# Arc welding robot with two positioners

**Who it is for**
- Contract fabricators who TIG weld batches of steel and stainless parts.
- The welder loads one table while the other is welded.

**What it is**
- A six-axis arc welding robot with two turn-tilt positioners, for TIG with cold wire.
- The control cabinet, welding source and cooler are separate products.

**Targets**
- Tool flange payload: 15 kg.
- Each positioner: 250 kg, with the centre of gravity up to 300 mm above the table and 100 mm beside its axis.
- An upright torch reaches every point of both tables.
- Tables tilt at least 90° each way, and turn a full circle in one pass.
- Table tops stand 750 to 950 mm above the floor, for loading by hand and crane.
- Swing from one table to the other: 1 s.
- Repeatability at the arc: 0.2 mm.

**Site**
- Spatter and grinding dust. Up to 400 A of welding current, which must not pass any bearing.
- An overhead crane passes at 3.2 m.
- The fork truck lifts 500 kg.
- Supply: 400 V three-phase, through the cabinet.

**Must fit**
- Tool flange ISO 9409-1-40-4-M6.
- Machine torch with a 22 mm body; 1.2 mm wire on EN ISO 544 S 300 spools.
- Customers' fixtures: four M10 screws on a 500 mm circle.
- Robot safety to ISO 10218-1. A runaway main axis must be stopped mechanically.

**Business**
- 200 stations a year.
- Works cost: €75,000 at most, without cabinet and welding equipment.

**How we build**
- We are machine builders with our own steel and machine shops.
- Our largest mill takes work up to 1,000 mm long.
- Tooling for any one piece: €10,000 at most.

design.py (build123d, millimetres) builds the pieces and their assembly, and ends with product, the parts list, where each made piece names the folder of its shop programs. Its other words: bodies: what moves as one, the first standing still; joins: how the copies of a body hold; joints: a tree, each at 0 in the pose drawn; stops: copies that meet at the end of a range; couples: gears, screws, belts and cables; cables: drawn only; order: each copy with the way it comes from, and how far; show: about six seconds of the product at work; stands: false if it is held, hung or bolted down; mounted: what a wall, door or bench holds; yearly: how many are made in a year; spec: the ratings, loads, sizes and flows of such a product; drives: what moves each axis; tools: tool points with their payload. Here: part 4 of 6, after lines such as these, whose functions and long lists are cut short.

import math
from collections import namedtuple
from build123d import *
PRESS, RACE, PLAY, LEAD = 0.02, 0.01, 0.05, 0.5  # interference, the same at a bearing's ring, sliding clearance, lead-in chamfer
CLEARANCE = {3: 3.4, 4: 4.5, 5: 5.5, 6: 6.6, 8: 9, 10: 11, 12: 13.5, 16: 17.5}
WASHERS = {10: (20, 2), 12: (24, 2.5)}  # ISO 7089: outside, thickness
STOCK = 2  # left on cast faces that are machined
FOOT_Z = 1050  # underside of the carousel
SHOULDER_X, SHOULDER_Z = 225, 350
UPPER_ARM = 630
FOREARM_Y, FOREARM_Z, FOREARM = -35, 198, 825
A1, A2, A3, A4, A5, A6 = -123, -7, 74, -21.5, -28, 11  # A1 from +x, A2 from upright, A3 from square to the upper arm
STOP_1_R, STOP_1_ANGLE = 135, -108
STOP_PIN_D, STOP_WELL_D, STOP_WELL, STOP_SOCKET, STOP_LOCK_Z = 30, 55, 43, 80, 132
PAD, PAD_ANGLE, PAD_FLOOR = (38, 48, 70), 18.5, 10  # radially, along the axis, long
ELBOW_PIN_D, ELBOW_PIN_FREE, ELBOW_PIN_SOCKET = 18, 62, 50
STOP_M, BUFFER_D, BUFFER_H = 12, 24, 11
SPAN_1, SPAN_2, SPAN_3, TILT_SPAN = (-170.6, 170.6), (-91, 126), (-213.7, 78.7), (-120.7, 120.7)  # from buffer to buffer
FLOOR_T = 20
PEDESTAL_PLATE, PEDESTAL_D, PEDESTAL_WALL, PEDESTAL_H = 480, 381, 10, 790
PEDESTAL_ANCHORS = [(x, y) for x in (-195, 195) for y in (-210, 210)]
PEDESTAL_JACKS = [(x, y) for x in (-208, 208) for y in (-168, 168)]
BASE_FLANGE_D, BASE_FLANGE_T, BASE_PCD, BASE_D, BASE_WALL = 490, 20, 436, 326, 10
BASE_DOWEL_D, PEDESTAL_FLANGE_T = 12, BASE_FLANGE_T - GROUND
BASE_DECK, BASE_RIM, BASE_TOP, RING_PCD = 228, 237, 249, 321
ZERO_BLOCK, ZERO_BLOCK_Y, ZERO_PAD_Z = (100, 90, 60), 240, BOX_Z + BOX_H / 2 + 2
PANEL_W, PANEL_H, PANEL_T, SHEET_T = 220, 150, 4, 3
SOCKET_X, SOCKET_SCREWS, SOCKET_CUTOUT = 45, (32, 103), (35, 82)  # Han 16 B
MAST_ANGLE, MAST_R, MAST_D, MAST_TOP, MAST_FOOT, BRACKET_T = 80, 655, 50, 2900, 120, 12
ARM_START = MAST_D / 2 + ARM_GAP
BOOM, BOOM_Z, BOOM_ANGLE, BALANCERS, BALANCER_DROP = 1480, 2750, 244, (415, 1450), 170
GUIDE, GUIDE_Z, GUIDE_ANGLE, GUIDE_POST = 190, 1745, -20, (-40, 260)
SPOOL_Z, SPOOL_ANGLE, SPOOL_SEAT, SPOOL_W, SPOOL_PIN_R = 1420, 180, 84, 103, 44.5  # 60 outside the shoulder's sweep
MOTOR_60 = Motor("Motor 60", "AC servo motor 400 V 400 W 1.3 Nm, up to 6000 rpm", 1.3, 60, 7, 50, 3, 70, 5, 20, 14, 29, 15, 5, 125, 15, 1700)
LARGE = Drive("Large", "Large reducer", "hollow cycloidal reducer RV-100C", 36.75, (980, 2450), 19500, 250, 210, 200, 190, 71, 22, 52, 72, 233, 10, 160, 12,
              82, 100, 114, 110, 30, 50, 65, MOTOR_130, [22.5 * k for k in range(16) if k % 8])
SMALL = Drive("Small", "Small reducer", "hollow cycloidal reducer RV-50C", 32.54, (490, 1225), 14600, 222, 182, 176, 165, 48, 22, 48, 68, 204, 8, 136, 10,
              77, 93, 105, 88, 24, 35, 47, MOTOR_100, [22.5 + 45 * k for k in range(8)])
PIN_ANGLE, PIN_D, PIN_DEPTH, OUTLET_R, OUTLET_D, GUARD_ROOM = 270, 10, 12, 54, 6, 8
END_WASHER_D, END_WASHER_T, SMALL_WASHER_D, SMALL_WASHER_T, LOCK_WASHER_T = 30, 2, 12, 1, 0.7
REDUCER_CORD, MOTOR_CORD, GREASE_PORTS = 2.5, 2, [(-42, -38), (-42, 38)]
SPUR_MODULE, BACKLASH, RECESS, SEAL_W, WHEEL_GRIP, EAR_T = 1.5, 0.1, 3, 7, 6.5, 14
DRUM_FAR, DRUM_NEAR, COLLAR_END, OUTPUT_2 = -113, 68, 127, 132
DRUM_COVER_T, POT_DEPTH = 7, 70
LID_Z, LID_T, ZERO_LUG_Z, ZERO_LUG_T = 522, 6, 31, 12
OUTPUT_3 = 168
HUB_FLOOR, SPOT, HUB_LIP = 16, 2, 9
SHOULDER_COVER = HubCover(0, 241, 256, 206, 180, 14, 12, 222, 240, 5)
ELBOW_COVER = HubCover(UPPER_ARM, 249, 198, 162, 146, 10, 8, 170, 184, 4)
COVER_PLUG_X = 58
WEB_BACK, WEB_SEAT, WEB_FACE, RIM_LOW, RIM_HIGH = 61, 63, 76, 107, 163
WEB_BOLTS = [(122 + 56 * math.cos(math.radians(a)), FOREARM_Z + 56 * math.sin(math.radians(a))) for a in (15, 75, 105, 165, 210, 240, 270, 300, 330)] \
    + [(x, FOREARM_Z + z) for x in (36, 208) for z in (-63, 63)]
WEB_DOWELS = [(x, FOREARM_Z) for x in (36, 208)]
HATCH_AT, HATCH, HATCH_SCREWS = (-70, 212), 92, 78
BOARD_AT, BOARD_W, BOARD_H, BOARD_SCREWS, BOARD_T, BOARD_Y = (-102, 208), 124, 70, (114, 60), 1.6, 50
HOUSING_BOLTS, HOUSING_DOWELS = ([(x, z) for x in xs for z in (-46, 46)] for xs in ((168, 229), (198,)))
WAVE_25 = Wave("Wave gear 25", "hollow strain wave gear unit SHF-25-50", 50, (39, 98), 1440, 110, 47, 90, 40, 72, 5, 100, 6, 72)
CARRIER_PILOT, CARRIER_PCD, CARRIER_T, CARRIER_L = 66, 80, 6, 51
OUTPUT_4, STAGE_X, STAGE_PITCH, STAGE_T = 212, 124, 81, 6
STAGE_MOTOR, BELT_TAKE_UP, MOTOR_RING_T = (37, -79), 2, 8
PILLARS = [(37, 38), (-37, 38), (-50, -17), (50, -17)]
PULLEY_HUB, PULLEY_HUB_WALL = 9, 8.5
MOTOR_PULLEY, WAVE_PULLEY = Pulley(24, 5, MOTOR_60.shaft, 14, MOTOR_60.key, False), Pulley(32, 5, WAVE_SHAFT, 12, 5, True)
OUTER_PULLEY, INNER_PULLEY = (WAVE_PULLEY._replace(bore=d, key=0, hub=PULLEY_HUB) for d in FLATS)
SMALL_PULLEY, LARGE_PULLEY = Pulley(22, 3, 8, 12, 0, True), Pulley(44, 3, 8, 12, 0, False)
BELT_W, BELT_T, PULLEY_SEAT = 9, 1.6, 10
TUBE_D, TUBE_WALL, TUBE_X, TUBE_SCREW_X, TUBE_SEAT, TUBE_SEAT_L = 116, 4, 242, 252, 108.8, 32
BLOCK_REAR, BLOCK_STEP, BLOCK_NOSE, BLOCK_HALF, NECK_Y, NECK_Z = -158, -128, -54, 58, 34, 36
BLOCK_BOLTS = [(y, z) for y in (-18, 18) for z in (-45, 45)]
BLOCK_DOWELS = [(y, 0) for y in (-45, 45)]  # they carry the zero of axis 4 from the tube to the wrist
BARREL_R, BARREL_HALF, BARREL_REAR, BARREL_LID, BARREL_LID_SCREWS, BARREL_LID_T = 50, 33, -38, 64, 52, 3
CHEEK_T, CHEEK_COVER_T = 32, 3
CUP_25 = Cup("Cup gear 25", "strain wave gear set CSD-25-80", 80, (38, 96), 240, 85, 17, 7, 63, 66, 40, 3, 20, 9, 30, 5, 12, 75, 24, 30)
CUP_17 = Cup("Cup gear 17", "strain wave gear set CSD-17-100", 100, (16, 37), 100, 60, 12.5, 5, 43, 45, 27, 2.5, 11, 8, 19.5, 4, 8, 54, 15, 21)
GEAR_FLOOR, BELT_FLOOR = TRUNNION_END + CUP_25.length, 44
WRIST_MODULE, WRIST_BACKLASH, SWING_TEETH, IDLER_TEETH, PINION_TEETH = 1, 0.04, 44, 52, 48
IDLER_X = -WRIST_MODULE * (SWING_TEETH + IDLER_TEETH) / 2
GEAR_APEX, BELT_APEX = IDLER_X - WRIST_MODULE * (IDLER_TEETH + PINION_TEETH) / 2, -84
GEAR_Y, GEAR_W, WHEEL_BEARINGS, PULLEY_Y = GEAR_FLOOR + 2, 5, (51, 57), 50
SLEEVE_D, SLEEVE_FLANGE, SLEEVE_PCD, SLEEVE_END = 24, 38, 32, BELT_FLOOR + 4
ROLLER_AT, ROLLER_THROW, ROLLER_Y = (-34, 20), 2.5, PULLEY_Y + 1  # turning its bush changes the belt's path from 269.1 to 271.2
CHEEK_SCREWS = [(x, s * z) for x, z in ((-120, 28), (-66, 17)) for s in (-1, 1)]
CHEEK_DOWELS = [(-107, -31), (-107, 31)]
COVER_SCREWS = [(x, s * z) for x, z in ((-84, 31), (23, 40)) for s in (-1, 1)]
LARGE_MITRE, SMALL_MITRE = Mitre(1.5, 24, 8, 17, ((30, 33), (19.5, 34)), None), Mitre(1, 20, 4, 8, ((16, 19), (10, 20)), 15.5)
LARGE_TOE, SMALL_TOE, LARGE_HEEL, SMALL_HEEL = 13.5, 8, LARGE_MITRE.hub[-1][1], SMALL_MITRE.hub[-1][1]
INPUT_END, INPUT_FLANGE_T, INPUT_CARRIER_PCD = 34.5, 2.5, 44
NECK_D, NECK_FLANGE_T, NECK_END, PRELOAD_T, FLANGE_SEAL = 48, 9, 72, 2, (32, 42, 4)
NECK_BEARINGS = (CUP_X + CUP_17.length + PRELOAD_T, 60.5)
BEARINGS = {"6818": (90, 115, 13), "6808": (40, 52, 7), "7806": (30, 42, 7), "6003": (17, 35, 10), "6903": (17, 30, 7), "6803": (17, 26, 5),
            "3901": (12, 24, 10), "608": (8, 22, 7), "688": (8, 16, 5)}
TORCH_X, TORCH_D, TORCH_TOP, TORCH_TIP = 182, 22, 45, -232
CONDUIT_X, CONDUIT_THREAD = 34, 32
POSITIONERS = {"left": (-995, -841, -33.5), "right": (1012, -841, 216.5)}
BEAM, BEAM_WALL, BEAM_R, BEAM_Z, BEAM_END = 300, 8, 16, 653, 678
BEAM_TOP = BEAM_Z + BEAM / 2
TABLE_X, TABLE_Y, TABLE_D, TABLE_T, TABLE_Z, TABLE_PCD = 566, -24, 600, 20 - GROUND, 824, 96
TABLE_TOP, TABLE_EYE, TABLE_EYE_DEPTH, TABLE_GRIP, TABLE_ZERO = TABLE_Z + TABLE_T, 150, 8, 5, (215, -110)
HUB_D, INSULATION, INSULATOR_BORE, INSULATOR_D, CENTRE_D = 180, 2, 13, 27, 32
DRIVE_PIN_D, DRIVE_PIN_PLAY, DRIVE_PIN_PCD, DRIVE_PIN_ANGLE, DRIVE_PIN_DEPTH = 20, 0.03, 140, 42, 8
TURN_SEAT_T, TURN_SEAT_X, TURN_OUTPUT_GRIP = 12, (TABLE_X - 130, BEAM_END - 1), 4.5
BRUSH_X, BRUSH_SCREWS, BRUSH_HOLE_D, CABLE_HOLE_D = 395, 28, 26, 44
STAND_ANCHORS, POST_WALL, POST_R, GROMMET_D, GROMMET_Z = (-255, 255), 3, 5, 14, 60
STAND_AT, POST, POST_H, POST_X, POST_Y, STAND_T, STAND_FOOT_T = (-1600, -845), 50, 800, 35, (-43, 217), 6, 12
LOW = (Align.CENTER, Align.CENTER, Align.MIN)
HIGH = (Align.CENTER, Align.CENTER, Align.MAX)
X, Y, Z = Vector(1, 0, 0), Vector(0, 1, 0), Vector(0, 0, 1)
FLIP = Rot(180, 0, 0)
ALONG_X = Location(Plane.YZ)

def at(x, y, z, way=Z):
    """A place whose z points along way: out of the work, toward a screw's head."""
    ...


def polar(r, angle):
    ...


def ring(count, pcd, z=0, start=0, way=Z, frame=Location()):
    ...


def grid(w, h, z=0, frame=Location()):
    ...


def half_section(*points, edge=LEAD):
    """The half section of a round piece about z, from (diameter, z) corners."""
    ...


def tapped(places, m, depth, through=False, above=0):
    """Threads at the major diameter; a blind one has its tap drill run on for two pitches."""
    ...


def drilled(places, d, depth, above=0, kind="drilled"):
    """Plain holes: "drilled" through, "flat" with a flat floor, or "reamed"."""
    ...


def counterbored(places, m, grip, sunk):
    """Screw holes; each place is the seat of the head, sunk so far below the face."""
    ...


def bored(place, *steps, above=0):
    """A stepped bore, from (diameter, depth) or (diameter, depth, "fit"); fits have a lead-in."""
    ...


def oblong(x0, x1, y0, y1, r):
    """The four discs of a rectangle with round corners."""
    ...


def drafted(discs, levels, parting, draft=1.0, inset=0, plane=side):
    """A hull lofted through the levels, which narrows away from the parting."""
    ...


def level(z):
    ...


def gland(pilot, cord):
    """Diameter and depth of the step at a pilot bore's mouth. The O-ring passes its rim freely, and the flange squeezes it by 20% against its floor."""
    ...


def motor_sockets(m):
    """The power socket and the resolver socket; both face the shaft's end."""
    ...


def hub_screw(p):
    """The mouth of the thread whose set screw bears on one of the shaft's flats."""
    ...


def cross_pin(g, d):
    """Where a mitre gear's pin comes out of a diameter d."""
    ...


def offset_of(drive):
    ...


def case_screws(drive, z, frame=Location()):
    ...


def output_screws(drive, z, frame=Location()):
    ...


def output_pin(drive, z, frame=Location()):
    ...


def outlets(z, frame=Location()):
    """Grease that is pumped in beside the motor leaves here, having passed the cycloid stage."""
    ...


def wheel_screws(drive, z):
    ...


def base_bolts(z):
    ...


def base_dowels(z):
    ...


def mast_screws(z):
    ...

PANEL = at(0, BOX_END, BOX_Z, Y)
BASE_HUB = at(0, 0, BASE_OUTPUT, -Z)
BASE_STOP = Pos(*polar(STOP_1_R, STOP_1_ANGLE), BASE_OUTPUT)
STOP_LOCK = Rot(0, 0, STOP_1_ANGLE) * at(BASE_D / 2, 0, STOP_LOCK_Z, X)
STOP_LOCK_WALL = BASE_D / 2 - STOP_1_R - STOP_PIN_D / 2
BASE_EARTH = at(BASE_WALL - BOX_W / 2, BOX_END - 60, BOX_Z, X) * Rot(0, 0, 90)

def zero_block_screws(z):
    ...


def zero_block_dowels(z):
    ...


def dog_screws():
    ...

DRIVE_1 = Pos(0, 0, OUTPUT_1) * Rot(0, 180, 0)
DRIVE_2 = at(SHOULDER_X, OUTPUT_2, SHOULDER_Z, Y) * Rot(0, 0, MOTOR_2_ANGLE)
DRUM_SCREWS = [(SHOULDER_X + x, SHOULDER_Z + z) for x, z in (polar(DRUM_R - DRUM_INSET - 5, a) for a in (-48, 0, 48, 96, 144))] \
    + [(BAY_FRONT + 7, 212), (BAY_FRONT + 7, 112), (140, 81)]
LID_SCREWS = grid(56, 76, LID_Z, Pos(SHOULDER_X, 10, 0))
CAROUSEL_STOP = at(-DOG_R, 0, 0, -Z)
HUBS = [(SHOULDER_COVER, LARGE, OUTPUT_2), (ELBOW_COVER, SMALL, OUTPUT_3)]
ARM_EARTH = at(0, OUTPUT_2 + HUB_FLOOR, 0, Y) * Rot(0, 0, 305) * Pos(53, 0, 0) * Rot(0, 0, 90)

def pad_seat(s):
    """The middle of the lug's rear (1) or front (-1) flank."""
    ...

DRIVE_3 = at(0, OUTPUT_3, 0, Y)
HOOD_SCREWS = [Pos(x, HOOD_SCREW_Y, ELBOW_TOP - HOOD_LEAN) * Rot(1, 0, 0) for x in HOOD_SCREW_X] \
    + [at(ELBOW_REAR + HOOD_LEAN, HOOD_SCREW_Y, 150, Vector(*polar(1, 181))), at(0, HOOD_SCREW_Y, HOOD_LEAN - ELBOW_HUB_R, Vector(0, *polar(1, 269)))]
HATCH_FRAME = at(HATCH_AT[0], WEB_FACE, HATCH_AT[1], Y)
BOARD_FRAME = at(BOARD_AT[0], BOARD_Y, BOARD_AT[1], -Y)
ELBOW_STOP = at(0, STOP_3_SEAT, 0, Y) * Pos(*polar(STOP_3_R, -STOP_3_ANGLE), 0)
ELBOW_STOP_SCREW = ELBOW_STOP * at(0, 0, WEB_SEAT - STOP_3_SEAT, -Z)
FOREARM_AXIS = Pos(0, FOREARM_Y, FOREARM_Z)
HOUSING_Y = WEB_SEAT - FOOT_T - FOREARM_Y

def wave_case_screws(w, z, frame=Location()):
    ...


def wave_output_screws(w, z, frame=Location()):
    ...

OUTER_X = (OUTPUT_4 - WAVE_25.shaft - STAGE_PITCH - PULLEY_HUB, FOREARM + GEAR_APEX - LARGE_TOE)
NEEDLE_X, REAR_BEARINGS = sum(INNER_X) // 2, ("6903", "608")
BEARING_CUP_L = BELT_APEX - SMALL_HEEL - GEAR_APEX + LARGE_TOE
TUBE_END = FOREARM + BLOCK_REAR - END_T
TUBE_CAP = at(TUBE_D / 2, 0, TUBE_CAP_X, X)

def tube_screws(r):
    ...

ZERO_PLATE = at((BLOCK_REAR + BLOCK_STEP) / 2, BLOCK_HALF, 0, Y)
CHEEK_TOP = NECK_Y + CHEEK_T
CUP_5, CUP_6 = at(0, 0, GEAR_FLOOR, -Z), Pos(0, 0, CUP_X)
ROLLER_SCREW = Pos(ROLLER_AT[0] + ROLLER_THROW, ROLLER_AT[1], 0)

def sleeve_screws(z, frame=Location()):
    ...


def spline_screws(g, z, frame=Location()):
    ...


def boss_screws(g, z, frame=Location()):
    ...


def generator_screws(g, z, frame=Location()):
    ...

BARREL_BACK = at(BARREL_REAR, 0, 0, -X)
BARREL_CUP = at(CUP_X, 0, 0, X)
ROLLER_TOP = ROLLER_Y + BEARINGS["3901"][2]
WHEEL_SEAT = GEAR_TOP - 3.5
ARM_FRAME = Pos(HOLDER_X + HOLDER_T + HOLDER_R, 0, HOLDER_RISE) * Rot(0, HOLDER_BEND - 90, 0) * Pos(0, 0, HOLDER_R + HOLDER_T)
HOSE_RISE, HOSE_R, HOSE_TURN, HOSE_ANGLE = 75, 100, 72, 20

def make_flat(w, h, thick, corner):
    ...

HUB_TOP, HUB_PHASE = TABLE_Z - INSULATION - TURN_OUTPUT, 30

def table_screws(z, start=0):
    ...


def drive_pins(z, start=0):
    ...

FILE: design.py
def make_table_hub():
    with BuildPart() as hub:
        revolve(half_section((CENTRE_D - 6, 0), (SMALL.output, 0), (SMALL.output, -RECESS), (HUB_D, -RECESS), (HUB_D, HUB_TOP), (CENTRE_D, HUB_TOP),
                             (CENTRE_D, HUB_TOP - 8), (CENTRE_D - 6, HUB_TOP - 8)))
        counterbored(output_screws(SMALL, TURN_OUTPUT_GRIP), 10, TURN_OUTPUT_GRIP, HUB_TOP - TURN_OUTPUT_GRIP)
        drilled([output_pin(SMALL, HUB_TOP)], PIN_D + PRESS, HUB_TOP, kind="reamed through")
        tapped(outlets(HUB_TOP), 8, HUB_TOP, through=True)
        tapped(table_screws(HUB_TOP, -HUB_PHASE), 10, HUB_TOP, through=True)
        drilled(drive_pins(HUB_TOP, -HUB_PHASE), DRIVE_PIN_D, HUB_TOP, kind="reamed through")
    return hub.part


def make_insulating_disc():
    with BuildPart() as disc:
        with BuildSketch():
            Circle(HUB_D / 2 + 3)
        extrude(amount=INSULATION)
        bored(Pos(0, 0, INSULATION), (CENTRE_D + 0.4, INSULATION))
        for place in drive_pins(INSULATION):
            bored(place, (DRIVE_PIN_D + 0.4, INSULATION))
        drilled(table_screws(INSULATION), INSULATOR_BORE, INSULATION)
    return disc.part


def make_centre_sleeve():
    d, top = CENTRE_D - PLAY, TABLE_T - TABLE_EYE_DEPTH
    with BuildPart() as sleeve:
        revolve(half_section((CENTRE_D - 6, -INSULATION - 8), (d, -INSULATION - 8), (d, top), (CENTRE_D - 6, top)))
    return sleeve.part


def make_insulating_bush():
    bore, d, end = 10.5, INSULATOR_BORE - 0.1, 0.5 - TABLE_GRIP - INSULATION
    with BuildPart() as bush:
        revolve(half_section((bore, end), (d, end), (d, 0), (INSULATOR_D, 0), (INSULATOR_D, INSULATION), (bore, INSULATION), edge=0.3))
    return bush.part


def fixture_holes():
    return ring(4, 500, TABLE_T, -20)


def make_table():
    with BuildPart() as table:
        with BuildSketch():
            Circle(TABLE_D / 2)
        extrude(amount=TABLE_T)
        bored(Pos(0, 0, TABLE_T), (TABLE_EYE, TABLE_EYE_DEPTH), (CENTRE_D, TABLE_T, "fit"))
        drilled(table_screws(TABLE_GRIP), INSULATOR_BORE, TABLE_GRIP, above=TABLE_T - TABLE_EYE_DEPTH - TABLE_GRIP)
        drilled(table_screws(TABLE_GRIP), INSULATOR_D + 1, 0, above=TABLE_T - TABLE_EYE_DEPTH - TABLE_GRIP, kind="flat")
        for place in drive_pins(0):
            bored(place * FLIP, (DRIVE_PIN_D, DRIVE_PIN_DEPTH, "fit"))
        tapped(fixture_holes(), 10, TABLE_T, through=True)
        drilled([Pos(*polar(r, angle), TABLE_T) for r, angle in ((150, -20), TABLE_ZERO)], 16, TABLE_T, kind="reamed through")
    return table.part


def make_brush_holder():
    with BuildPart() as holder:
        add(make_flat(40, 76, 6, 4))
        Box(36, 40, 15, align=LOW)
        Cylinder(BRUSH_HOLE_D / 2 - 0.3, BEAM_WALL + 4, align=HIGH)
        add(make_earth_brush(), mode=Mode.SUBTRACT)
        drilled([Pos(0, y, 6) for y in (-BRUSH_SCREWS, BRUSH_SCREWS)], CLEARANCE[6], 6)
    return holder.part


def make_earth_brush():
    with BuildPart() as brush:  # runs on the table's ground underside
        with Locations((0, 0, 3)):
            Box(28, 32, TABLE_Z - BEAM_TOP - 3, align=LOW)
            Cylinder(9, BEAM_WALL + 9, align=HIGH)
    return brush.part


def make_large_coupon():
    return make_flat(290, 220, 8, 1)


def make_small_coupon():
    return make_flat(120, 70, 8, 1)


# ================================================================ button stand
def make_stand_foot():
    with BuildPart() as foot:
        with BuildSketch():
            RectangleRounded(56, 580, 2)
            with Locations(*((POST_X, y) for y in POST_Y)):
                RectangleRounded(POST + 8, POST + 8, 2)
        extrude(amount=STAND_FOOT_T)
        drilled([Pos(0, y, STAND_FOOT_T) for y in STAND_ANCHORS], 9, STAND_FOOT_T)
    return foot.part


POST_OUTLET = at(0, -POST / 2, GROMMET_Z, -Y)


def make_post():
    with BuildPart() as post:
        with BuildSketch():
            RectangleRounded(POST, POST, POST_R)
            RectangleRounded(POST - 2 * POST_WALL, POST - 2 * POST_WALL, POST_R - POST_WALL, mode=Mode.SUBTRACT)
        extrude(amount=POST_H - STAND_FOOT_T - STAND_T)
        drilled([POST_OUTLET], GROMMET_D, POST_WALL)
    return post.part


def make_post_top():
    with BuildPart() as top:
        add(make_flat(100, 160, STAND_T, 6))
        drilled([Pos(0, 0, STAND_T)], 20, STAND_T)
        drilled([Pos(0, y, STAND_T) for y in (-62, 62)], CLEARANCE[5], STAND_T)
    return top.part


def button_station(mode):
    """The case of a bought station, on one side of its scalloped seam."""
    with BuildPart() as case:
        add(drafted(oblong(-52, 52, -83, 83, 16), (0, 20, 58), 20, 6, plane=level))
        fillet(case.faces().sort_by(Axis.Z)[-1].edges(), 7)
        lower = Box(120, 180, 20, align=LOW, mode=Mode.PRIVATE)
        arches = [Solid.make_cylinder(r, 200, Plane(way * -100 + Z * (top - r), z_dir=way)) for way, r, top in ((Y, 44, 38), (X, 90, 39))]
        add(lower.fuse(*arches), mode=mode)
    return case.part


def make_button_box():
    with BuildPart() as box:
        add(button_station(Mode.INTERSECT))
        tapped([at(0, y, 0, -Z) for y in (-62, 62)], 5, 12)
    return box.part


def make_button_lid():
    with BuildPart() as lid:
        add(button_station(Mode.SUBTRACT))
        with Locations((0, 10, 58), (0, 50, 58)):
            Cylinder(14, 5, align=LOW)
        drilled([Pos(0, -42, 58)], 22, 16)
    return lid.part


def make_stop_button():
    with BuildPart() as button:
        revolve(half_section((0, -16), (22, -16), (22, 0), (30, 0), (30, 10), (40, 12), (40, 36), (34, 40), (0, 40), edge=0))
    return button.part


# ================================================================ putting it together
# Every screw is set with thread locker, which also seals those that reach a grease room; the wrist's covers lie on liquid sealant.
# The reducers' output faces lie on it too. "glue" is retaining compound, which also takes the play out of flats.
F1 = Pos(0, 0, FOOT_Z) * Rot(0, 0, A1)
F2 = F1 * Pos(SHOULDER_X, 0, SHOULDER_Z) * Rot(0, A2, 0)
F3 = F2 * Pos(0, 0, UPPER_ARM) * Rot(0, A3, 0)
NOSE = F3 * FOREARM_AXIS
F4 = NOSE * Rot(A4, 0, 0)
WRIST = F4 * Pos(FOREARM, 0, 0)
F5 = WRIST * Rot(0, A5, 0)
F6 = F5 * Rot(A6, 0, 0)
HALF_TOOTH = Rot(0, 0, 180 / SMALL_MITRE.teeth)
SHAFTS = {"outer shaft": F4 * Rot(180 / LARGE_MITRE.teeth, 0, 0), "inner shaft": F4}
BASE = Pos(0, 0, PEDESTAL_H)
BRACKET = F6 * ARM_FRAME
TORCH = BRACKET * Pos(TORCH_X, 0, 0)
CONDUIT = TORCH * Pos(CONDUIT_X, 0, 28) * Rot(0, 0, HOSE_ANGLE)
STATIONS = {name: Pos(x, y, 0) * Rot(0, 0, angle) for name, (x, y, angle) in POSITIONERS.items()}
UPRIGHT = Rot(90, 0, 0)

PLACES, BODIES, JOINS, JOINTS, STOPS, COUPLES, DRIVES, MOUNTED, MOTORS = {}, {"floor": []}, [], [], [], [], [], [], {}
SCREWS = {"Cap screw": "ISO4762", "Button screw": "ISO7380", "Flat screw": "ISO10642", "Set screw": "ISO4026", "Hex bolt": "ISO4017", "Dowel": "ISO2338",
          "Washer": "ISO7089"}


def xyz(v):
    return [round(c, 6) for c in v]


def point(frame, x=0, y=0, z=0):
    return (frame * Pos(x, y, z)).position


def heading(frame, way):
    return point(frame, *way) - frame.position


def copy_of(piece, body, place):
    PLACES.setdefault(piece, []).append(place)
    BODIES.setdefault(body, []).append(f"{piece}-{len(PLACES[piece])}")
    return BODIES[body][-1]


def placed(piece, part):
    return [place * part for place in PLACES[piece]]


def join(how, one, *others):
    JOINS.extend([one, other, how] for other in others)


def hinge(name, on, moves, frame, way=Z, **more):
    JOINTS.append({"name": name, "type": "hinge", "on": on, "moves": moves, "at": xyz(frame.position), "axis": xyz(heading(frame, way)), **more})


def couple(follows, drive, between, **how):
    COUPLES.append({"follows": follows, "drive": drive, "between": between, **how})


class Bench:
    """One stage of the assembly. What is put here gets its place, its body and its step; way is in the place's own frame."""

    def __init__(self, name):
        self.name, self.steps = name, []

    def step(self, copies, frame, way, travel):
        self.steps.append({"put": copies, "from": xyz(heading(frame, way)), "travel": travel})

    def put(self, piece, body, place, way=Z, travel=80, **joins):
        copy = copy_of(piece, body, place)
        self.step([copy], place, way, travel)
        for how, others in joins.items():
            join(how, copy, *others)
        return copy

    def several(self, piece, body, places, way=Z, travel=80):
        copies = [copy_of(piece, body, place) for place in places]
        if all((heading(place, way) - heading(places[0], way)).length < 1e-6 for place in places):
            self.step(copies, places[0], way, travel)
        else:
            for copy, place in zip(copies, places):
                self.step([copy], place, way, travel)
        return copies

    def screws(self, kind, m, length, body, frame, places):
        return self.several(f"{kind} screw M{m}x{length}", body, [frame * place for place in places], travel=length + 2)

    def washered(self, m, length, body, frame, places):
        self.several(f"Washer M{m}", body, [frame * place for place in places], travel=10)
        return self.screws("Cap", m, length, body, frame, [place * Pos(0, 0, WASHERS[m][1]) for place in places])

    def stop(self, body, seat, buffered=True, length=20):
        """A stop screw; what meets its partner is the buffer, if it has one."""
        (screw,) = self.screws("Cap", STOP_M, length, body, seat, [Location()])
        return self.put("Buffer", body, seat, travel=15, press=[screw]) if buffered else screw

    def unit(self, parts, way=Z, travel=80):
        """The parts (piece, body, place) of one bought unit."""
        copies = [copy_of(*part) for part in parts]
        self.step(copies, parts[0][2], way, travel)
        return copies

    def bearing(self, number, place, inner, outer, way=Z, travel=60):
        return self.unit([(f"Bearing {number} inner", inner, place), (f"Bearing {number} outer", outer, place)], way, travel)

    def end_screw(self, body, seat, m=4):
        """Washer and screw that hold a gear or pulley on its shaft's end."""
        piece, thick, length = ("Shaft washer", SMALL_WASHER_T, 10) if m == 4 else ("End washer", END_WASHER_T, 12)
        self.put(piece, body, seat, travel=10)
        self.screws("Button", m, length, body, seat, [Pos(0, 0, thick)])

    def o_ring(self, body, flange, pilot, cord, way):
        """On a pilot that stands on the flange, along way."""
        self.put(f"O-ring {pilot - 1}x{cord}", body, flange * Pos(way * gland(pilot, cord)[1] / 2), way, 40)

    def earth(self, body, seat, *moves):
        """The protective earth's lug, on a spot that is left bare; moves lead out through the nearest opening."""
        for piece, z in (("Cable lug", 0), ("Lock washer", 1), ("Cap screw M6x8", 1 + LOCK_WASHER_T)):
            self.steps.append({"put": [copy_of(piece, body, seat * Pos(0, 0, z))], "path": [xyz(heading(seat, move)) for move in moves]})

    def take(self, other, frame, *moves):
        """What was built on another bench; moves lead from its place outward."""
        self.steps += [{"group": other.name, "steps": other.steps}, {"put": ["@" + other.name], "path": [xyz(heading(frame, move)) for move in moves]}]

def fit_motor(bench, name, m, housing, place, turn, wheel, phase=0):
    """A servo motor with the wheel on its shaft, screwed to its seat. turn: where its plugs stand."""
    case, shaft, rotor_body = place * Rot(0, 0, turn), place * Rot(0, 0, phase), f"{name} rotor"
    motor = Bench(f"{name} motor")
    stator, rotor, _, resolver = motor.unit([(f"{m.name} stator", housing, case), (f"{m.name} rotor", rotor_body, shaft),
                                             (f"{m.name} brake", housing, case), (f"{m.name} resolver", housing, case)])
    for socket in motor_sockets(m):
        motor.put(f"Plug M{m.plug}", housing, case * socket, travel=12, press=[resolver])  # locked by its coupling nut
    if m is not MOTOR_60:
        motor.o_ring(housing, place, m.pilot, MOTOR_CORD, Z)
    piece, seat = wheel
    driver = motor.put(piece, rotor_body, shaft * seat, travel=25)
    motor.end_screw(rotor_body, shaft * Pos(0, 0, m.reach), 6)
    bench.take(motor, place, -Z * (m.reach + 10))
    if m is MOTOR_60:
        bench.put("Motor ring", housing, place * Pos(0, 0, STAGE_T), travel=30)
    bench.screws("Cap", m.screw, m.bolt, housing, place, ring(4, m.pcd, -m.plate, 45, -Z))
    hinge(rotor_body, housing, rotor_body, place)
    MOTORS[name] = (m, housing, case, [stator, rotor])
    return driver


def fit_drive(bench, name, d, casting, housing, frame, output, output_frame, turn):
    """Seal, reducer and motor of one axis; the case screws follow. Gives the reducer's output."""
    wheel_body = f"{name} wheel"
    bench.put(f"{d.name} seal", housing, frame * Pos(0, 0, -d.floor - SEAL_W), travel=d.floor + 20, press=[casting])
    bench.screws("Set", 8, 10, housing, frame, [at(x, y, -d.face - STOCK, -Z) for x, y in GREASE_PORTS])
    reducer = Bench(f"{name} reducer")
    _, flange, sleeve = reducer.unit([(f"{d.reducer} case", housing, frame), (f"{d.reducer} output", output, output_frame), (f"{d.reducer} input", wheel_body, frame)])
    reducer.o_ring(housing, frame * Pos(0, 0, -d.back), d.pilot, REDUCER_CORD, -Z)
    wheel = reducer.put(f"{d.name} wheel", wheel_body, frame, -Z, 20)
    reducer.screws("Cap", 6, 14, wheel_body, frame, wheel_screws(d, -d.hub - WHEEL_GRIP))
    reducer.put(f"{d.name} cable tube", output, output_frame, travel=d.face + 5, glue=[flange])
    bench.take(reducer, frame, Z * (d.face + 10))
    pinion = fit_motor(bench, name, d.motor, housing, frame * Pos(offset_of(d), 0, -d.face), turn, (f"{d.name} pinion", Location()), 180 / d.pinion)
    hinge(wheel_body, housing, wheel_body, frame)
    couple(wheel_body, name, [sleeve, flange], ratio=d.ratio, unit=True)
    couple(f"{name} rotor", wheel_body, [pinion, wheel], ratio=-d.wheel / d.pinion)
    return flange


def fit_pin(bench, d, body, hub, flange, length=24):
    """Clocks a link on its reducer's output, with its flats toward the pilot, which alone centres the link; the screws carry the torque."""
    bench.put(f"Diamond pin {PIN_D}x{length}", body, output_pin(d, -PIN_DEPTH, hub), travel=PIN_DEPTH + 2, press=[flange])


def close_hub(bench, d, body, hub, link, floor):
    """The plugs of the grease outlets and the cable guard, in a floor so thick."""
    bench.screws("Set", 8, 10, body, hub, outlets(floor))
    bench.put(f"{d.name} cable guard", body, hub * Pos(0, 0, floor), travel=20, press=[link])


def stops(name, span, *pairs):
    STOPS.extend({"joint": name, "at": end, "between": list(pair)} for end, pair in zip(span, pairs))


def axis(name, on, moves, frame, way, span, speed, ratio, bears, **more):
    """A driven joint. It gives the motor's torque through the gearing at 85%, and 2.5 times that for a moment, but its channel is limited to what the gearing bears."""
    m, _, _, by = MOTORS[name]
    rated, peak = (round(min(0.85 * m.torque * ratio * times, most)) for times, most in zip((1, 2.5), bears))
    hinge(name, on, moves, frame, way, range=span)
    DRIVES.append({"joint": name, "by": by, "rated": rated, "peak": peak, "speed": speed, "brake": True, **more})


def gearing(d):
    return d.ratio * d.wheel / d.pinion, d.bears


def anchor(bench, plate, frame, anchors, jacks):
    MOUNTED.extend([plate] + bench.several("Floor anchor", "floor", [frame * Pos(x, y, FLOOR_T) for x, y in anchors], travel=25))
    bench.several("Hex bolt M16x50", "floor", [frame * Pos(x, y, 50) for x, y in jacks], travel=25)


def fit_sockets(bench, panel, *sockets):
    for piece, x in zip(sockets, (-SOCKET_X, SOCKET_X)):
        bench.put(piece, "floor", panel * Pos(x, 0, PANEL_T), travel=25)
        bench.screws("Cap", 4, 8, "floor", panel * Pos(x, 0, 0), grid(*SOCKET_SCREWS, PANEL_T + 4))


# ---------------------------------------------------------------- pedestal and mast
MAST = Pos(*polar(MAST_R, MAST_ANGLE), PEDESTAL_H)
BOOM_PLACE, GUIDE_PLACE, SPOOL = (MAST * Rot(0, 0, angle) * at(0, 0, z - PEDESTAL_H, X)
                                  for z, angle in ((BOOM_Z, BOOM_ANGLE), (GUIDE_Z, GUIDE_ANGLE), (SPOOL_Z, SPOOL_ANGLE)))


def build_pedestal(bench):
    plate = bench.put("Pedestal plate", "floor", Location())
    tube = bench.put("Pedestal tube", "floor", Pos(0, 0, FLOOR_T), weld=[plate])
    flange = bench.put("Pedestal flange", "floor", BASE * Pos(0, 0, -PEDESTAL_FLANGE_T), weld=[tube])
    for angle in range(0, 360, 90):
        bench.put("Gusset", "floor", Rot(0, 0, angle) * Pos(PEDESTAL_D / 2, BRACKET_T / 2, FLOOR_T) * UPRIGHT, X, weld=[plate, tube])
    outward = Rot(0, 0, MAST_ANGLE)
    gusset = bench.put("Mast gusset", "floor", BASE * outward * Pos(PEDESTAL_D / 2, BRACKET_T / 2, 0) * UPRIGHT, X, weld=[tube])
    bench.put("Mast shelf", "floor", MAST * outward * Pos(0, 0, -BRACKET_T), weld=[gusset, flange])
    anchor(bench, plate, Location(), PEDESTAL_ANCHORS, PEDESTAL_JACKS)
    join("press", flange, *bench.several(f"Dowel {BASE_DOWEL_D}x30", "floor", [BASE * place for place in base_dowels(-16)], travel=20))


def build_mast(bench):
    mast = Bench("mast")
    foot = mast.put("Mast foot", "floor", MAST * Rot(0, 0, MAST_ANGLE))
    sleeve = mast.put("Mast socket", "floor", MAST * Pos(0, 0, BRACKET_T), weld=[foot])
    pole = mast.put("Mast", "floor", MAST * Pos(0, 0, BRACKET_T), travel=110, weld=[sleeve])
    on_spool, on_guide, on_boom = (mast.put("Mast clamp", "floor", place, Y, MAST_TOP + 40 - place.position.Z, clamp=[pole]) for place in (SPOOL, GUIDE_PLACE, BOOM_PLACE))
    mast.put("Mast plug", "floor", MAST * Pos(0, 0, MAST_TOP - PEDESTAL_H), travel=12, press=[pole])
    guide = mast.put("Guide arm", "floor", GUIDE_PLACE * Pos(0, 0, ARM_START), clamp=[on_guide])
    boom = mast.put("Boom", "floor", BOOM_PLACE * Pos(0, 0, ARM_START), clamp=[on_boom])
    for along in BALANCERS:
        mast.put("Spring balancer", "floor", BOOM_PLACE * Pos(0, 0, along), travel=BOOM + 20 - along, clamp=[boom])
    corner = GUIDE_PLACE * Pos(0, 0, GUIDE)
    on_post = mast.put("Post clamp", "floor", corner * Rot(0, 180, 0), -Z, 50, clamp=[guide])
    post = mast.put("Guide post", "floor", corner * at(0, GUIDE_POST[0], 0, Y), clamp=[on_post])
    for tube, end in [(post, corner * at(0, y, 0, way)) for y, way in zip(GUIDE_POST, (-Y, Y))] + [(boom, BOOM_PLACE * Pos(0, 0, BOOM))]:
        mast.put("Boom plug", "floor", end, travel=12, press=[tube])
    seat = SPOOL * Pos(0, 0, SPOOL_SEAT)
    spindle, hub = mast.unit([("Hub spindle", "floor", SPOOL), ("Brake hub", "spool", seat)])
    join("clamp", spindle, on_spool)
    mast.unit([("Wire spool", "spool", seat), ("Wire coil", "spool", seat)], travel=130)
    mast.put("Hub nut", "spool", seat * Pos(0, 0, SPOOL_W), travel=25)
    hinge("spool", "floor", "spool", SPOOL, holds_by=[spindle, hub])
    bench.take(mast, MAST, Z * 30)
    for place in mast_screws(BRACKET_T):
        bench.screws("Cap", 10, 22, "floor", MAST * Rot(0, 0, MAST_ANGLE), [place])


# ---------------------------------------------------------------- axes 1 and 2
def build_shoulder(bench):
    shoulder, hub_1, hub_2, floor = Bench("shoulder"), BASE * BASE_HUB, F2 * at(0, OUTPUT_2, 0, Y), HUB_FLOOR + SPOT
    carousel = shoulder.put("Carousel", "carousel", F1)
    for name, frame, output, hub, turn, length in (("axis 1", F1 * DRIVE_1, "floor", hub_1, 90, 45), ("axis 2", F1 * DRIVE_2, "upper arm", hub_2, 180, 50)):
        flange = fit_drive(shoulder, name, LARGE, carousel, "carousel", frame, output, hub, turn)
        shoulder.screws("Cap", 10, length, "carousel", frame, case_screws(LARGE, -LARGE.front))
        fit_pin(shoulder, LARGE, output, hub, flange)
    dog = shoulder.put("Stop dog", "carousel", F1 * CAROUSEL_STOP, travel=30)
    shoulder.screws("Flat", 8, 40, "carousel", F1 * CAROUSEL_STOP, dog_screws())
    foot = Bench("base")
    base = foot.put("Base", "floor", BASE)
    foot.earth("floor", BASE * BASE_EARTH, Z * 60, -Y * 120)
    close_hub(foot, LARGE, "floor", hub_1, base, floor)
    pin = foot.put("Stop pin", "floor", BASE * BASE_STOP, travel=STOP_WELL + STOP_SOCKET + 10)
    foot.screws("Set", 8, 12, "floor", BASE * STOP_LOCK, [Pos(0, 0, 12 - STOP_LOCK_WALL - PLAY / 2)])
    buffer = foot.put("Buffer", "floor", BASE * BASE_STOP, travel=15, press=[pin])
    zero = Bench("zero block")
    dowels = [BASE * place for place in zero_block_dowels(ZERO_PAD_Z - PIN_DEPTH)]
    join("press", zero.put("Zero block", "floor", BASE), *zero.several(f"Dowel {PIN_D}x24", "floor", dowels, -Z, 15))
    foot.take(zero, BASE, Z * 80)
    foot.screws("Cap", 8, 50, "floor", BASE, zero_block_screws(ZERO_PAD_Z + ZERO_BLOCK[2] - 21))
    foot.put("Base ring", "floor", BASE * Pos(0, 0, BASE_RIM))
    foot.screws("Flat", 5, 30, "floor", BASE, ring(4, RING_PCD, BASE_RIM + FLOOR_T, 45))
    shoulder.take(foot, BASE, -Z * 60)
    shoulder.screws("Cap", 12, 35, "floor", hub_1, output_screws(LARGE, HUB_FLOOR))
    shoulder.put("Connector panel", "floor", BASE * PANEL)
    shoulder.screws("Button", 5, 12, "floor", BASE * PANEL, grid(PANEL_W - 20, PANEL_H - 20, PANEL_T))
    fit_sockets(shoulder, BASE * PANEL, "Socket", "Signal socket")
    shoulder.put("Drum cover", "carousel", F1, -Y)
    shoulder.screws("Cap", 5, 16, "carousel", F1, [at(x, DRUM_FAR - DRUM_COVER_T, z, -Y) for x, z in DRUM_SCREWS])
    shoulder.put("Top plate", "carousel", F1)
    shoulder.screws("Flat", 5, 16, "carousel", F1 * Pos(0, 0, LID_T - 0.5), LID_SCREWS)
    bench.take(shoulder, BASE, Z * 60)
    for place in base_bolts(BASE_FLANGE_T - SPOT):
        bench.put("Hex bolt M16x35", "floor", BASE * place, travel=37)
    link = Bench("upper arm")
    arm = link.put("Upper arm", "upper arm", F2)
    pads = [link.put("Buffer block", "upper arm", F2 * pad_seat(s), travel=20) for s in (1, -1)]
    link.screws("Cap", 8, 20, "upper arm", F2, [pad_seat(s) * Pos(0, 0, PAD_FLOOR) for s in (1, -1)])
    link.earth("upper arm", F2 * ARM_EARTH, Z * 120)
    for c, d, y in HUBS:
        close_hub(link, d, "upper arm", F2 * at(0, y, c.z, Y), arm, floor)
    bench.take(link, F2, Y * 80)
    bench.washered(12, 35, "upper arm", hub_2, output_screws(LARGE, HUB_FLOOR))
    span_1, span_2 = [round(STOP_1_ANGLE - A1 + end, 1) for end in SPAN_1], [end - A2 for end in SPAN_2]
    axis("axis 1", "floor", "carousel", F1, Z, span_1, 151, *gearing(LARGE))
    axis("axis 2", "carousel", "upper arm", F2, Y, span_2, 151, *gearing(LARGE))
    stops("axis 1", span_1, *[(dog, buffer)] * 2)
    stops("axis 2", span_2, *((pad, carousel) for pad in pads))


# ---------------------------------------------------------------- axes 3 to 6: the drives in the elbow
def fit_stage(bench, k, body, pulley):
    """Belt, pillars, stage plate and motor k, from the nose backward. Gives the bench that holds the plate."""
    name, x, turned = f"axis {4 + k}", STAGE_X - k * STAGE_PITCH, k == 1
    y, z = STAGE_MOTOR[0] * (-1) ** k, STAGE_MOTOR[1]
    plane = NOSE * at(OUTPUT_4 - WAVE_25.shaft - k * STAGE_PITCH, 0, 0, X)
    belt = bench.put("Motor belt", "elbow", plane * Rot(0, 0, math.degrees(math.atan2(-z, -y))), -Z, 180)
    bench.several("Long pillar" if k else "Short pillar", "elbow", [NOSE * at(x + STAGE_T, y, z, X) for y, z in PILLARS], -Z, 25)
    stage = Bench(f"{name} stage")
    stage.put("Stage plate", "elbow", NOSE * (at(x + STAGE_T, 0, 0, -X) * Rot(0, 0, 180) if turned else at(x, 0, 0, X)))
    driver = fit_motor(stage, name, MOTOR_60, "elbow", NOSE * at(x, y, z, X), 90, ("Motor pulley", Pos(0, 0, MOTOR_60.collar)))
    couple(f"{name} rotor", body, [driver, pulley], belt=belt)
    return stage


def fit_mitre(bench, body, apex, shaft, way=-Z, travel=15):
    mitre = bench.put("Small mitre", body, apex, way, travel, glue=[shaft])
    bench.put("Dowel 3x16", body, apex * cross_pin(SMALL_MITRE, -16), travel=18, press=[shaft])
    return mitre


def fit_long_shafts(bench, end):
    """They go in from the front, one after the other, while both ends of the forearm are open. Gives each shaft and its mitre gear."""
    outer, cup, inner, turned = Bench("outer shaft"), Bench("bearing cup"), Bench("inner shaft"), SHAFTS["outer shaft"]
    tube = outer.put("Outer shaft", "outer shaft", turned)
    outer.put("Needle bearing", "outer shaft", turned * at(NEEDLE_X, 0, 0, X), travel=380, glue=[tube])
    ring_in, ring_out = outer.bearing("6003", WRIST * at(GEAR_APEX - LARGE_HEEL, 0, 0, -X), "outer shaft", "forearm", -Z, 40)
    join("glue", tube, ring_in)
    join("press", end, ring_out)
    bench.take(outer, F4, X * 660)
    large = bench.put("Large mitre", "outer shaft", turned * at(FOREARM + GEAR_APEX, 0, 0, -X), -Z, 30, glue=[tube])
    mouth = turned * at(OUTER_X[1], 0, 0, X)
    holder = cup.put("Bearing cup", "outer shaft", mouth, glue=[tube])
    ring_in, ring_out = cup.bearing("688", mouth * Pos(0, 0, BEARING_CUP_L - BEARINGS["688"][2]), "inner shaft", "outer shaft")
    join("press", holder, ring_out)
    rod = inner.put("Inner shaft", "inner shaft", F4, glue=[ring_in])
    inner.take(cup, F4, X * 50)
    small = fit_mitre(inner, "inner shaft", WRIST * at(BELT_APEX, 0, 0, -X), rod)
    bench.take(inner, F4, X * 770)
    for body in SHAFTS:
        hinge(body, "forearm", body, WRIST * at(0, 0, 0, -X))
    return (tube, rod), (large, small)


def build_forearm(bench):
    """Gives the mitre gears on the long shafts."""
    forearm, sleeve, wave = Bench("forearm"), Bench("forearm tube"), NOSE * at(OUTPUT_4, 0, 0, X)
    tube = sleeve.put("Forearm tube", "forearm", F4 * ALONG_X)
    end = sleeve.put("Forearm end", "forearm", F4 * at(TUBE_END, 0, 0, X), weld=[tube])
    root = forearm.put("Forearm root", "forearm", F4 * ALONG_X, glue=[tube])
    inner, outer = forearm.bearing("6818", NOSE * at(OUTPUT_4 + 12, 0, 0, X), "forearm", "elbow", -Z)
    join("press", root, inner)
    _, output, generator = forearm.unit([(f"{WAVE_25.name} case", "elbow", wave), (f"{WAVE_25.name} output", "forearm", F4 * at(OUTPUT_4, 0, 0, X)),
                                         (f"{WAVE_25.name} generator", "axis 4 generator", wave)], -Z, 20)
    forearm.screws("Cap", 5, 20, "forearm", F4 * at(OUTPUT_4, 0, 0, X), wave_output_screws(WAVE_25, 12))
    forearm.take(sleeve, F4, X * 80)
    forearm.screws("Flat", 5, 12, "forearm", F4 * ALONG_X, tube_screws(TUBE_D / 2 - 0.3))
    housing = bench.put("Nose housing", "elbow", NOSE, press=[outer])
    bench.take(forearm, NOSE, X * 130)
    bench.screws("Cap", 4, 12, "elbow", wave, wave_case_screws(WAVE_25, -WAVE_25.length - 5.5))
    hinge("axis 4 generator", "elbow", "axis 4 generator", wave)
    couple("axis 4 generator", "axis 4", [generator, output], ratio=-WAVE_25.ratio, unit=True)
    join("press", housing, *bench.several("Dowel 8x20", "elbow", [NOSE * at(x, HOUSING_Y - 10, z, Y) for x, z in HOUSING_DOWELS], travel=12))
    foot = bench.put("Foot plate", "elbow", NOSE, Y)
    bench.screws("Cap", 8, 20, "elbow", NOSE, [at(x, HOUSING_Y + 6, z, Y) for x, z in HOUSING_BOLTS])
    join("press", foot, *bench.several("Dowel 8x20", "elbow", [F3 * at(x, WEB_SEAT - 12, z, Y) for x, z in WEB_DOWELS], travel=14))
    shafts, mitres = fit_long_shafts(bench, end)
    bench.put("Tube cap", "forearm", F4 * ALONG_X * TUBE_CAP, travel=20, press=[tube])
    driven = [("Wave pulley", WAVE_PULLEY, "axis 4 generator", NOSE)] \
        + [(f"{body.capitalize()} pulley", p, body, SHAFTS[body]) for body, p in zip(SHAFTS, (OUTER_PULLEY, INNER_PULLEY))]
    for k, (piece, p, body, frame) in enumerate(driven):
        seat = frame * at(OUTPUT_4 - WAVE_25.shaft - k * STAGE_PITCH, 0, 0, X)
        pulley = bench.put(piece, body, seat, -Z, 190)
        if p.hub:
            bench.screws("Set", 4, 8, body, seat * hub_screw(p), [Pos(0, 0, 8 - PULLEY_HUB_WALL)])
        else:
            join("glue", pulley, generator)
        stage = fit_stage(bench, k, body, pulley)
        if k < len(shafts):
            back, number = NOSE * at(STAGE_X - k * STAGE_PITCH, 0, 0, -X), REAR_BEARINGS[k]
            carrier = stage.put("Bearing carrier", "elbow", back, travel=10)
            stage.screws("Cap", 4, 12, "elbow", back, ring(4, CARRIER_PCD, CARRIER_T))
            inner, outer = stage.bearing(number, back * Pos(0, 0, CARRIER_L - (k + 1) * BEARINGS[number][2]), driven[k + 1][2], "elbow", travel=20)
            join("press", carrier, outer)
            join("press", shafts[k], inner)
        bench.take(stage, NOSE, -X * 210)
    bench.screws("Cap", 6, 16, "elbow", NOSE, [at(STAGE_X - 2 * STAGE_PITCH, y, z, -X) for y, z in PILLARS])
    return mitres


def build_elbow(bench):
    elbow, drives, hub = Bench("elbow"), Bench("wrist drives"), F2 * at(0, OUTPUT_3, UPPER_ARM, Y)
    housing = elbow.put("Elbow housing", "elbow", F3)
    flange = fit_drive(elbow, "axis 3", SMALL, housing, "elbow", F3 * DRIVE_3, "upper arm", hub, 0)
    elbow.screws("Cap", 8, 40, "elbow", F3 * DRIVE_3, case_screws(SMALL, -SMALL.front))
    fit_pin(elbow, SMALL, "upper arm", hub, flange)
    pin = elbow.put("Elbow stop pin", "elbow", F3 * ELBOW_STOP, travel=ELBOW_PIN_SOCKET + ELBOW_PIN_FREE)
    elbow.screws("Cap", 8, 22, "elbow", F3, [ELBOW_STOP_SCREW])
    buffer = elbow.put("Buffer", "elbow", F3 * ELBOW_STOP * Pos(0, 0, ELBOW_PIN_FREE - BUFFER_H), travel=15, press=[pin])
    elbow.put("Signal board", "elbow", F3 * BOARD_FRAME)
    elbow.screws("Cap", 3, 8, "elbow", F3 * BOARD_FRAME, grid(*BOARD_SCREWS, BOARD_T))
    mitres = build_forearm(drives)
    elbow.take(drives, F3, -Y * 200)
    elbow.screws("Cap", 10, 25, "elbow", F3, [at(x, WEB_FACE - SPOT, z, Y) for x, z in WEB_BOLTS])
    elbow.put("Hatch", "elbow", F3 * HATCH_FRAME)
    elbow.screws("Button", 4, 8, "elbow", F3 * HATCH_FRAME, grid(HATCH_SCREWS, HATCH_SCREWS, SHEET_T))
    bench.take(elbow, F3, -Y * 60)
    bench.washered(10, 35, "upper arm", hub, output_screws(SMALL, HUB_FLOOR))
    for piece, c in (("Shoulder cover", SHOULDER_COVER), ("Elbow cover", ELBOW_COVER)):
        seat = F2 * at(0, c.seat, c.z, Y)
        bench.put(piece, "upper arm", seat)
        bench.screws("Cap", c.screw, 4 * c.screw - 4, "upper arm", seat, ring(4, c.pcd, c.high - c.screw, 45))
    bench.several("Cover plug", "upper arm", [seat * Pos(x, 0, c.high - c.dish) for x in (-COVER_PLUG_X, COVER_PLUG_X)], travel=12)
    bench.put("Hood", "elbow", F3, -Y, 220)
    bench.screws("Flat", 4, 16, "elbow", F3, HOOD_SCREWS)
    span = [round(end - A3, 1) for end in SPAN_3]
    axis("axis 3", "upper arm", "elbow", F3, Y, span, 176, *gearing(SMALL))
    stops("axis 3", span, *[(buffer, "Upper arm-1")] * 2)
    axis("axis 4", "elbow", "forearm", NOSE, X, [-180 - A4, 180 - A4], 290, WAVE_25.ratio * BELT_RATIO, WAVE_25.bears)
    return mitres


# ---------------------------------------------------------------- wrist
BELT_RATIO = WAVE_PULLEY.teeth / MOTOR_PULLEY.teeth
GEAR_SIDE, BELT_SIDE = WRIST * at(0, 0, 0, Y), WRIST * at(0, 0, 0, -Y)
CROSS_SHAFTS = {"cross shaft": F5 * at(0, 0, 0, -Y), "belt shaft": BELT_SIDE * Pos(BELT_APEX, 0, 0)}


def fit_bearings(bench, number, frame, seats, inner, outer, housing, spacer=None):
    """Two bearings, pressed into a housing from its two ends, with a spacer between their inner rings if these are clamped. Gives the inner rings."""
    races = [bench.bearing(number, frame * Pos(0, 0, seats[0]), inner, outer, -Z, 20)]
    if spacer:
        bench.put(spacer, inner, frame * Pos(0, 0, seats[0] + BEARINGS[number][2]), travel=40)
    races.append(bench.bearing(number, frame * Pos(0, 0, seats[1]), inner, outer, Z, 20))
    join("press", housing, *(ring_out for _, ring_out in races))
    return [ring_in for ring_in, _ in races]


def press_shaft(bench, piece, place, number, seats, inner, outer, housing):
    """A shaft in two bearings. It is pressed into the one under its collar while a hollow anvil still reaches that inner ring through the housing.
    The other follows under a punch that bears on both its rings, with shaft and housing backed. Gives the shaft."""
    first = bench.bearing(number, place * Pos(0, 0, seats[1]), inner, outer, Z, 20)
    shaft = bench.put(piece, inner, place, travel=50)
    second = bench.bearing(number, place * Pos(0, 0, seats[0]), inner, outer, -Z, 30)
    for holder, *rings in zip((shaft, housing), first, second):
        join("press", holder, *rings)
    return shaft


def fit_cross_shaft(bench, body, housing):
    """Shaft, bearings and mitre gear are put together in their sleeve, which then goes in as one. Gives the gear."""
    frame, sleeve = CROSS_SHAFTS[body], Bench(f"{body} sleeve")
    seats = (SMALL_HEEL, SLEEVE_END - BEARINGS["688"][2])
    shaft = press_shaft(sleeve, "Cross shaft", frame * HALF_TOOTH, "688", seats, body, housing, sleeve.put("Bearing sleeve", housing, frame))
    mitre = fit_mitre(sleeve, body, frame * HALF_TOOTH, shaft)
    bench.take(sleeve, frame, Z * 60)
    bench.screws("Button", 3, 10, housing, frame, sleeve_screws(SLEEVE_END))
    hinge(body, housing, body, frame)
    return mitre


def build_barrel():
    """Axis 6: the neck and the strain wave gear go in from behind, the tool flange from the front."""
    barrel, neck, drive, g, body = Bench("barrel"), Bench("neck"), Bench("axis 6 input"), CUP_17, "axis 6 generator"
    along, apex, cup, back = F5 * ALONG_X, F5 * at(0, 0, 0, -X), F5 * BARREL_CUP, F5 * BARREL_BACK
    sleeve = neck.put("Neck", "swing", along)
    rings = fit_bearings(neck, "7806", along, NECK_BEARINGS, "flange", "swing", sleeve, "Preload spacer")
    neck.put("Flange seal", "swing", along * Pos(0, 0, NECK_END - FLANGE_SEAL[2]), travel=10, press=[sleeve])
    casing = barrel.put("Barrel", "swing", F5 * at(0, 0, 0, Y))
    barrel.put("Wheel pin", "swing", F5 * at(0, 0, 0, Y), travel=15, press=[casing])
    barrel.take(neck, F5, -X * 120)
    barrel.put("Tool flange", "flange", F6 * ALONG_X, press=rings)
    barrel.put("Preload washer", "flange", F6 * BARREL_CUP * Pos(0, 0, g.length), -Z)
    flexspline = barrel.put(f"{g.name} flexspline", "flange", F6 * BARREL_CUP, -Z)
    barrel.screws("Cap", g.out_screw, 12, "flange", F6 * BARREL_CUP, boss_screws(g, g.length - g.boss_t))
    barrel.put(f"{g.name} circular spline", "swing", cup, -Z)
    barrel.screws("Cap", 3, 20, "swing", cup, spline_screws(g, 0))

    shaft = drive.put("Input shaft", body, apex)
    generator = drive.put(f"{g.name} generator", body, cup, travel=10)
    drive.screws("Flat", 3, 8, body, cup, generator_screws(g, -INPUT_FLANGE_T))
    mitre_6 = fit_mitre(drive, body, apex, shaft, Z, 30)
    holder = Bench("input carrier")
    seats = (SMALL_HEEL, INPUT_END - BEARINGS["688"][2])
    join("glue", shaft, *fit_bearings(holder, "688", apex, seats, body, "swing", holder.put("Input carrier", "swing", apex), "Input spacer"))
    drive.take(holder, apex, Z * 20)
    drive.end_screw(body, apex * Pos(0, 0, INPUT_END))
    drive.put("Barrel lid", "swing", back, travel=10)
    drive.screws("Flat", 3, 10, "swing", back, ring(3, INPUT_CARRIER_PCD, BARREL_LID_T))
    barrel.take(drive, F5, -X * 70)
    barrel.screws("Flat", 4, 10, "swing", back, grid(BARREL_LID_SCREWS, BARREL_LID_SCREWS, BARREL_LID_T))
    mitre = fit_cross_shaft(barrel, "cross shaft", "swing")
    hinge(body, "swing", body, apex)
    couple(body, "axis 6", [generator, flexspline], ratio=g.ratio, unit=True)
    couple("cross shaft", body, [mitre, mitre_6], ratio=-1)
    return barrel, casing


def cheek_bench(piece, face, barrel):
    """Gives a bench that holds the cheek with its trunnion bearing, and the cheek."""
    cheeks = Bench(piece.lower())
    cheek = cheeks.put(piece, "forearm", face)
    inner, outer = cheeks.bearing("6808", face * Pos(0, 0, NECK_Y), "swing", "forearm", -Z)
    join("press", cheek, outer)
    join("press", barrel, inner)
    return cheeks, cheek

def fit_swing_gears(bench, cheek, pinion):
    """Axis 5: the strain wave gear on the trunnion, and the spur gears that lead to it."""
    g, body, cup, swung = CUP_25, "axis 5 generator", GEAR_SIDE * CUP_5, F5 * at(0, 0, 0, Y)
    flexspline = bench.put(f"{g.name} flexspline", "swing", swung * CUP_5, -Z, 30)
    bench.screws("Cap", g.out_screw, 10, "swing", swung * CUP_5, boss_screws(g, g.length - g.boss_t))
    bench.put(f"{g.name} circular spline", "forearm", cup, -Z, 30)
    bench.screws("Button", 3, 12, "forearm", cup, spline_screws(g, 0))
    hub, between, axle = Bench("swing wheel"), Bench("idler"), GEAR_SIDE * Pos(IDLER_X, 0, 0)
    wheel = hub.put("Swing wheel", body, GEAR_SIDE)
    join("press", "Wheel pin-1", *fit_bearings(hub, "688", GEAR_SIDE, WHEEL_BEARINGS, "swing", body, wheel, "Wheel spacer"))
    generator = hub.put(f"{g.name} generator", body, cup, travel=15)
    hub.screws("Cap", 3, 8, body, GEAR_SIDE, ring(4, g.in_pcd, WHEEL_SEAT, 45))
    bench.take(hub, GEAR_SIDE, Z * 30)
    bench.screws("Button", 5, 8, "swing", GEAR_SIDE, [Pos(0, 0, WHEEL_BEARINGS[1] + BEARINGS["688"][2])])
    pin = bench.put("Idler pin", "forearm", axle, travel=30, press=[cheek])
    idler = between.put("Idler", "idler", axle * Rot(0, 0, 180 / IDLER_TEETH))
    inner, outer = between.bearing("688", axle * Pos(0, 0, GEAR_Y), "forearm", "idler")
    join("press", pin, inner)
    join("press", idler, outer)
    bench.take(between, GEAR_SIDE, Z * 30)
    hinge(body, "swing", body, GEAR_SIDE)
    hinge("idler", "forearm", "idler", axle)
    couple(body, "axis 5", [generator, flexspline], ratio=-g.ratio - 1, unit=True)  # on its pin, which swings the other way; 80 turns in the cheek
    couple("idler", body, [idler, wheel], ratio=-SWING_TEETH / IDLER_TEETH * g.ratio / (g.ratio + 1))
    couple("wrist pinion", "idler", [pinion, idler], ratio=-IDLER_TEETH / PINION_TEETH)


def fit_wrist_belt(bench):
    """The belt goes on slack, between its two pulleys; then the roller is turned against it and clamped."""
    def pulley(piece, body):
        seat = CROSS_SHAFTS[body] * HALF_TOOTH * Pos(0, 0, PULLEY_Y)
        copy = bench.put(piece, body, seat, travel=20)
        bench.end_screw(body, seat * Pos(0, 0, PULLEY_SEAT))
        return copy

    large = pulley("Large pulley", "belt shaft")
    belt = bench.put("Wrist belt", "forearm", BELT_SIDE * Pos(0, 0, PULLEY_Y), travel=20)
    small = pulley("Small pulley", "cross shaft")
    roller, axle = Bench("tension roller"), BELT_SIDE * Pos(*ROLLER_AT, 0)
    bush = roller.put("Tension bush", "forearm", axle)
    inner, _ = roller.bearing("3901", axle * Pos(0, 0, ROLLER_Y), "forearm", "tension roller", travel=20)
    join("press", bush, inner)
    bench.take(roller, BELT_SIDE, Z * 30)
    bench.screws("Button", 4, 25, "forearm", BELT_SIDE * ROLLER_SCREW, [Pos(0, 0, ROLLER_TOP)])
    hinge("tension roller", "forearm", "tension roller", axle)
    couple("belt shaft", "cross shaft", [large, small], belt=belt)


def build_wrist(bench, large_in, small_in):
    """The block is screwed to the forearm first, while a driver still reaches its screws."""
    join("press", "Forearm end-1", *bench.several("Dowel 6x14", "forearm", [WRIST * at(BLOCK_REAR - 7, y, z, X) for y, z in BLOCK_DOWELS], travel=12))
    block = bench.put("Wrist block", "forearm", WRIST, X, 120)
    bench.screws("Cap", 6, 35, "forearm", WRIST, [at(BLOCK_STEP - 7, y, z, X) for y, z in BLOCK_BOLTS])
    for face in (GEAR_SIDE, BELT_SIDE):
        join("press", block, *bench.several("Dowel 4x14", "forearm", [face * Pos(x, z, NECK_Y - 8) for x, z in CHEEK_DOWELS], travel=12))
    barrel, casing = build_barrel()
    seats = [Pos(x, z, NECK_Y + 6) for x, z in CHEEK_SCREWS]

    gears, cheek = cheek_bench("Gear cheek", GEAR_SIDE, casing)
    apex = GEAR_SIDE * Pos(GEAR_APEX, 0, 0)
    pinion = press_shaft(gears, "Wrist pinion", apex, "6803", (NECK_Y, GEAR_FLOOR - BEARINGS["6803"][2]), "wrist pinion", "forearm", cheek)
    large = gears.put("Large mitre", "wrist pinion", apex, -Z, 30, glue=[pinion])
    bench.take(gears, GEAR_SIDE, Z * 50)
    bench.screws("Cap", 5, 16, "forearm", GEAR_SIDE, seats)
    bench.take(barrel, BELT_SIDE, Z * 110)
    bench.take(cheek_bench("Belt cheek", BELT_SIDE, casing)[0], BELT_SIDE, Z * 50)
    bench.screws("Cap", 5, 16, "forearm", BELT_SIDE, seats)
    fit_swing_gears(bench, cheek, pinion)
    small = fit_cross_shaft(bench, "belt shaft", "forearm")
    fit_wrist_belt(bench)
    for face in (GEAR_SIDE, BELT_SIDE):
        cover = face * Pos(0, 0, CHEEK_TOP)
        bench.put("Cheek cover", "forearm", cover)
        bench.screws("Flat", 3, 10, "forearm", cover, [Pos(x, z, CHEEK_COVER_T) for x, z in COVER_SCREWS])
        bench.screws("Button", 5, 4, "forearm", cover, [Pos(x, 0, CHEEK_COVER_T) for x in (0, -90)])
    bench.put("Zero plate", "forearm", WRIST * ZERO_PLATE)
    bench.screws("Flat", 4, 12, "forearm", WRIST * ZERO_PLATE, [Pos(0, y, LID_T) for y in (-28, 28)])

    hinge("wrist pinion", "forearm", "wrist pinion", apex)
    couple("outer shaft", "wrist pinion", [large_in, large], ratio=-1)
    couple("inner shaft", "belt shaft", [small_in, small], ratio=-1)
    # Axis 4 also turns both long shafts in their belts, and axis 5 the cross shaft in its own. Behind the strain wave gears that is 1 to 2%
    # of their angle, which the controller makes up for; the couples leave it out
    spurs, pulleys = SWING_TEETH / PINION_TEETH, SMALL_PULLEY.teeth / LARGE_PULLEY.teeth
    axis("axis 5", "forearm", "swing", WRIST, Y, [-135 - A5, 135 - A5], 338, BELT_RATIO * spurs * CUP_25.ratio, CUP_25.bears, **{"with": "axis 4"})
    axis("axis 6", "swing", "flange", F5, X, [-300 - A6, 300 - A6], 410, BELT_RATIO * pulleys * CUP_17.ratio, CUP_17.bears, **{"with": "axis 5"})
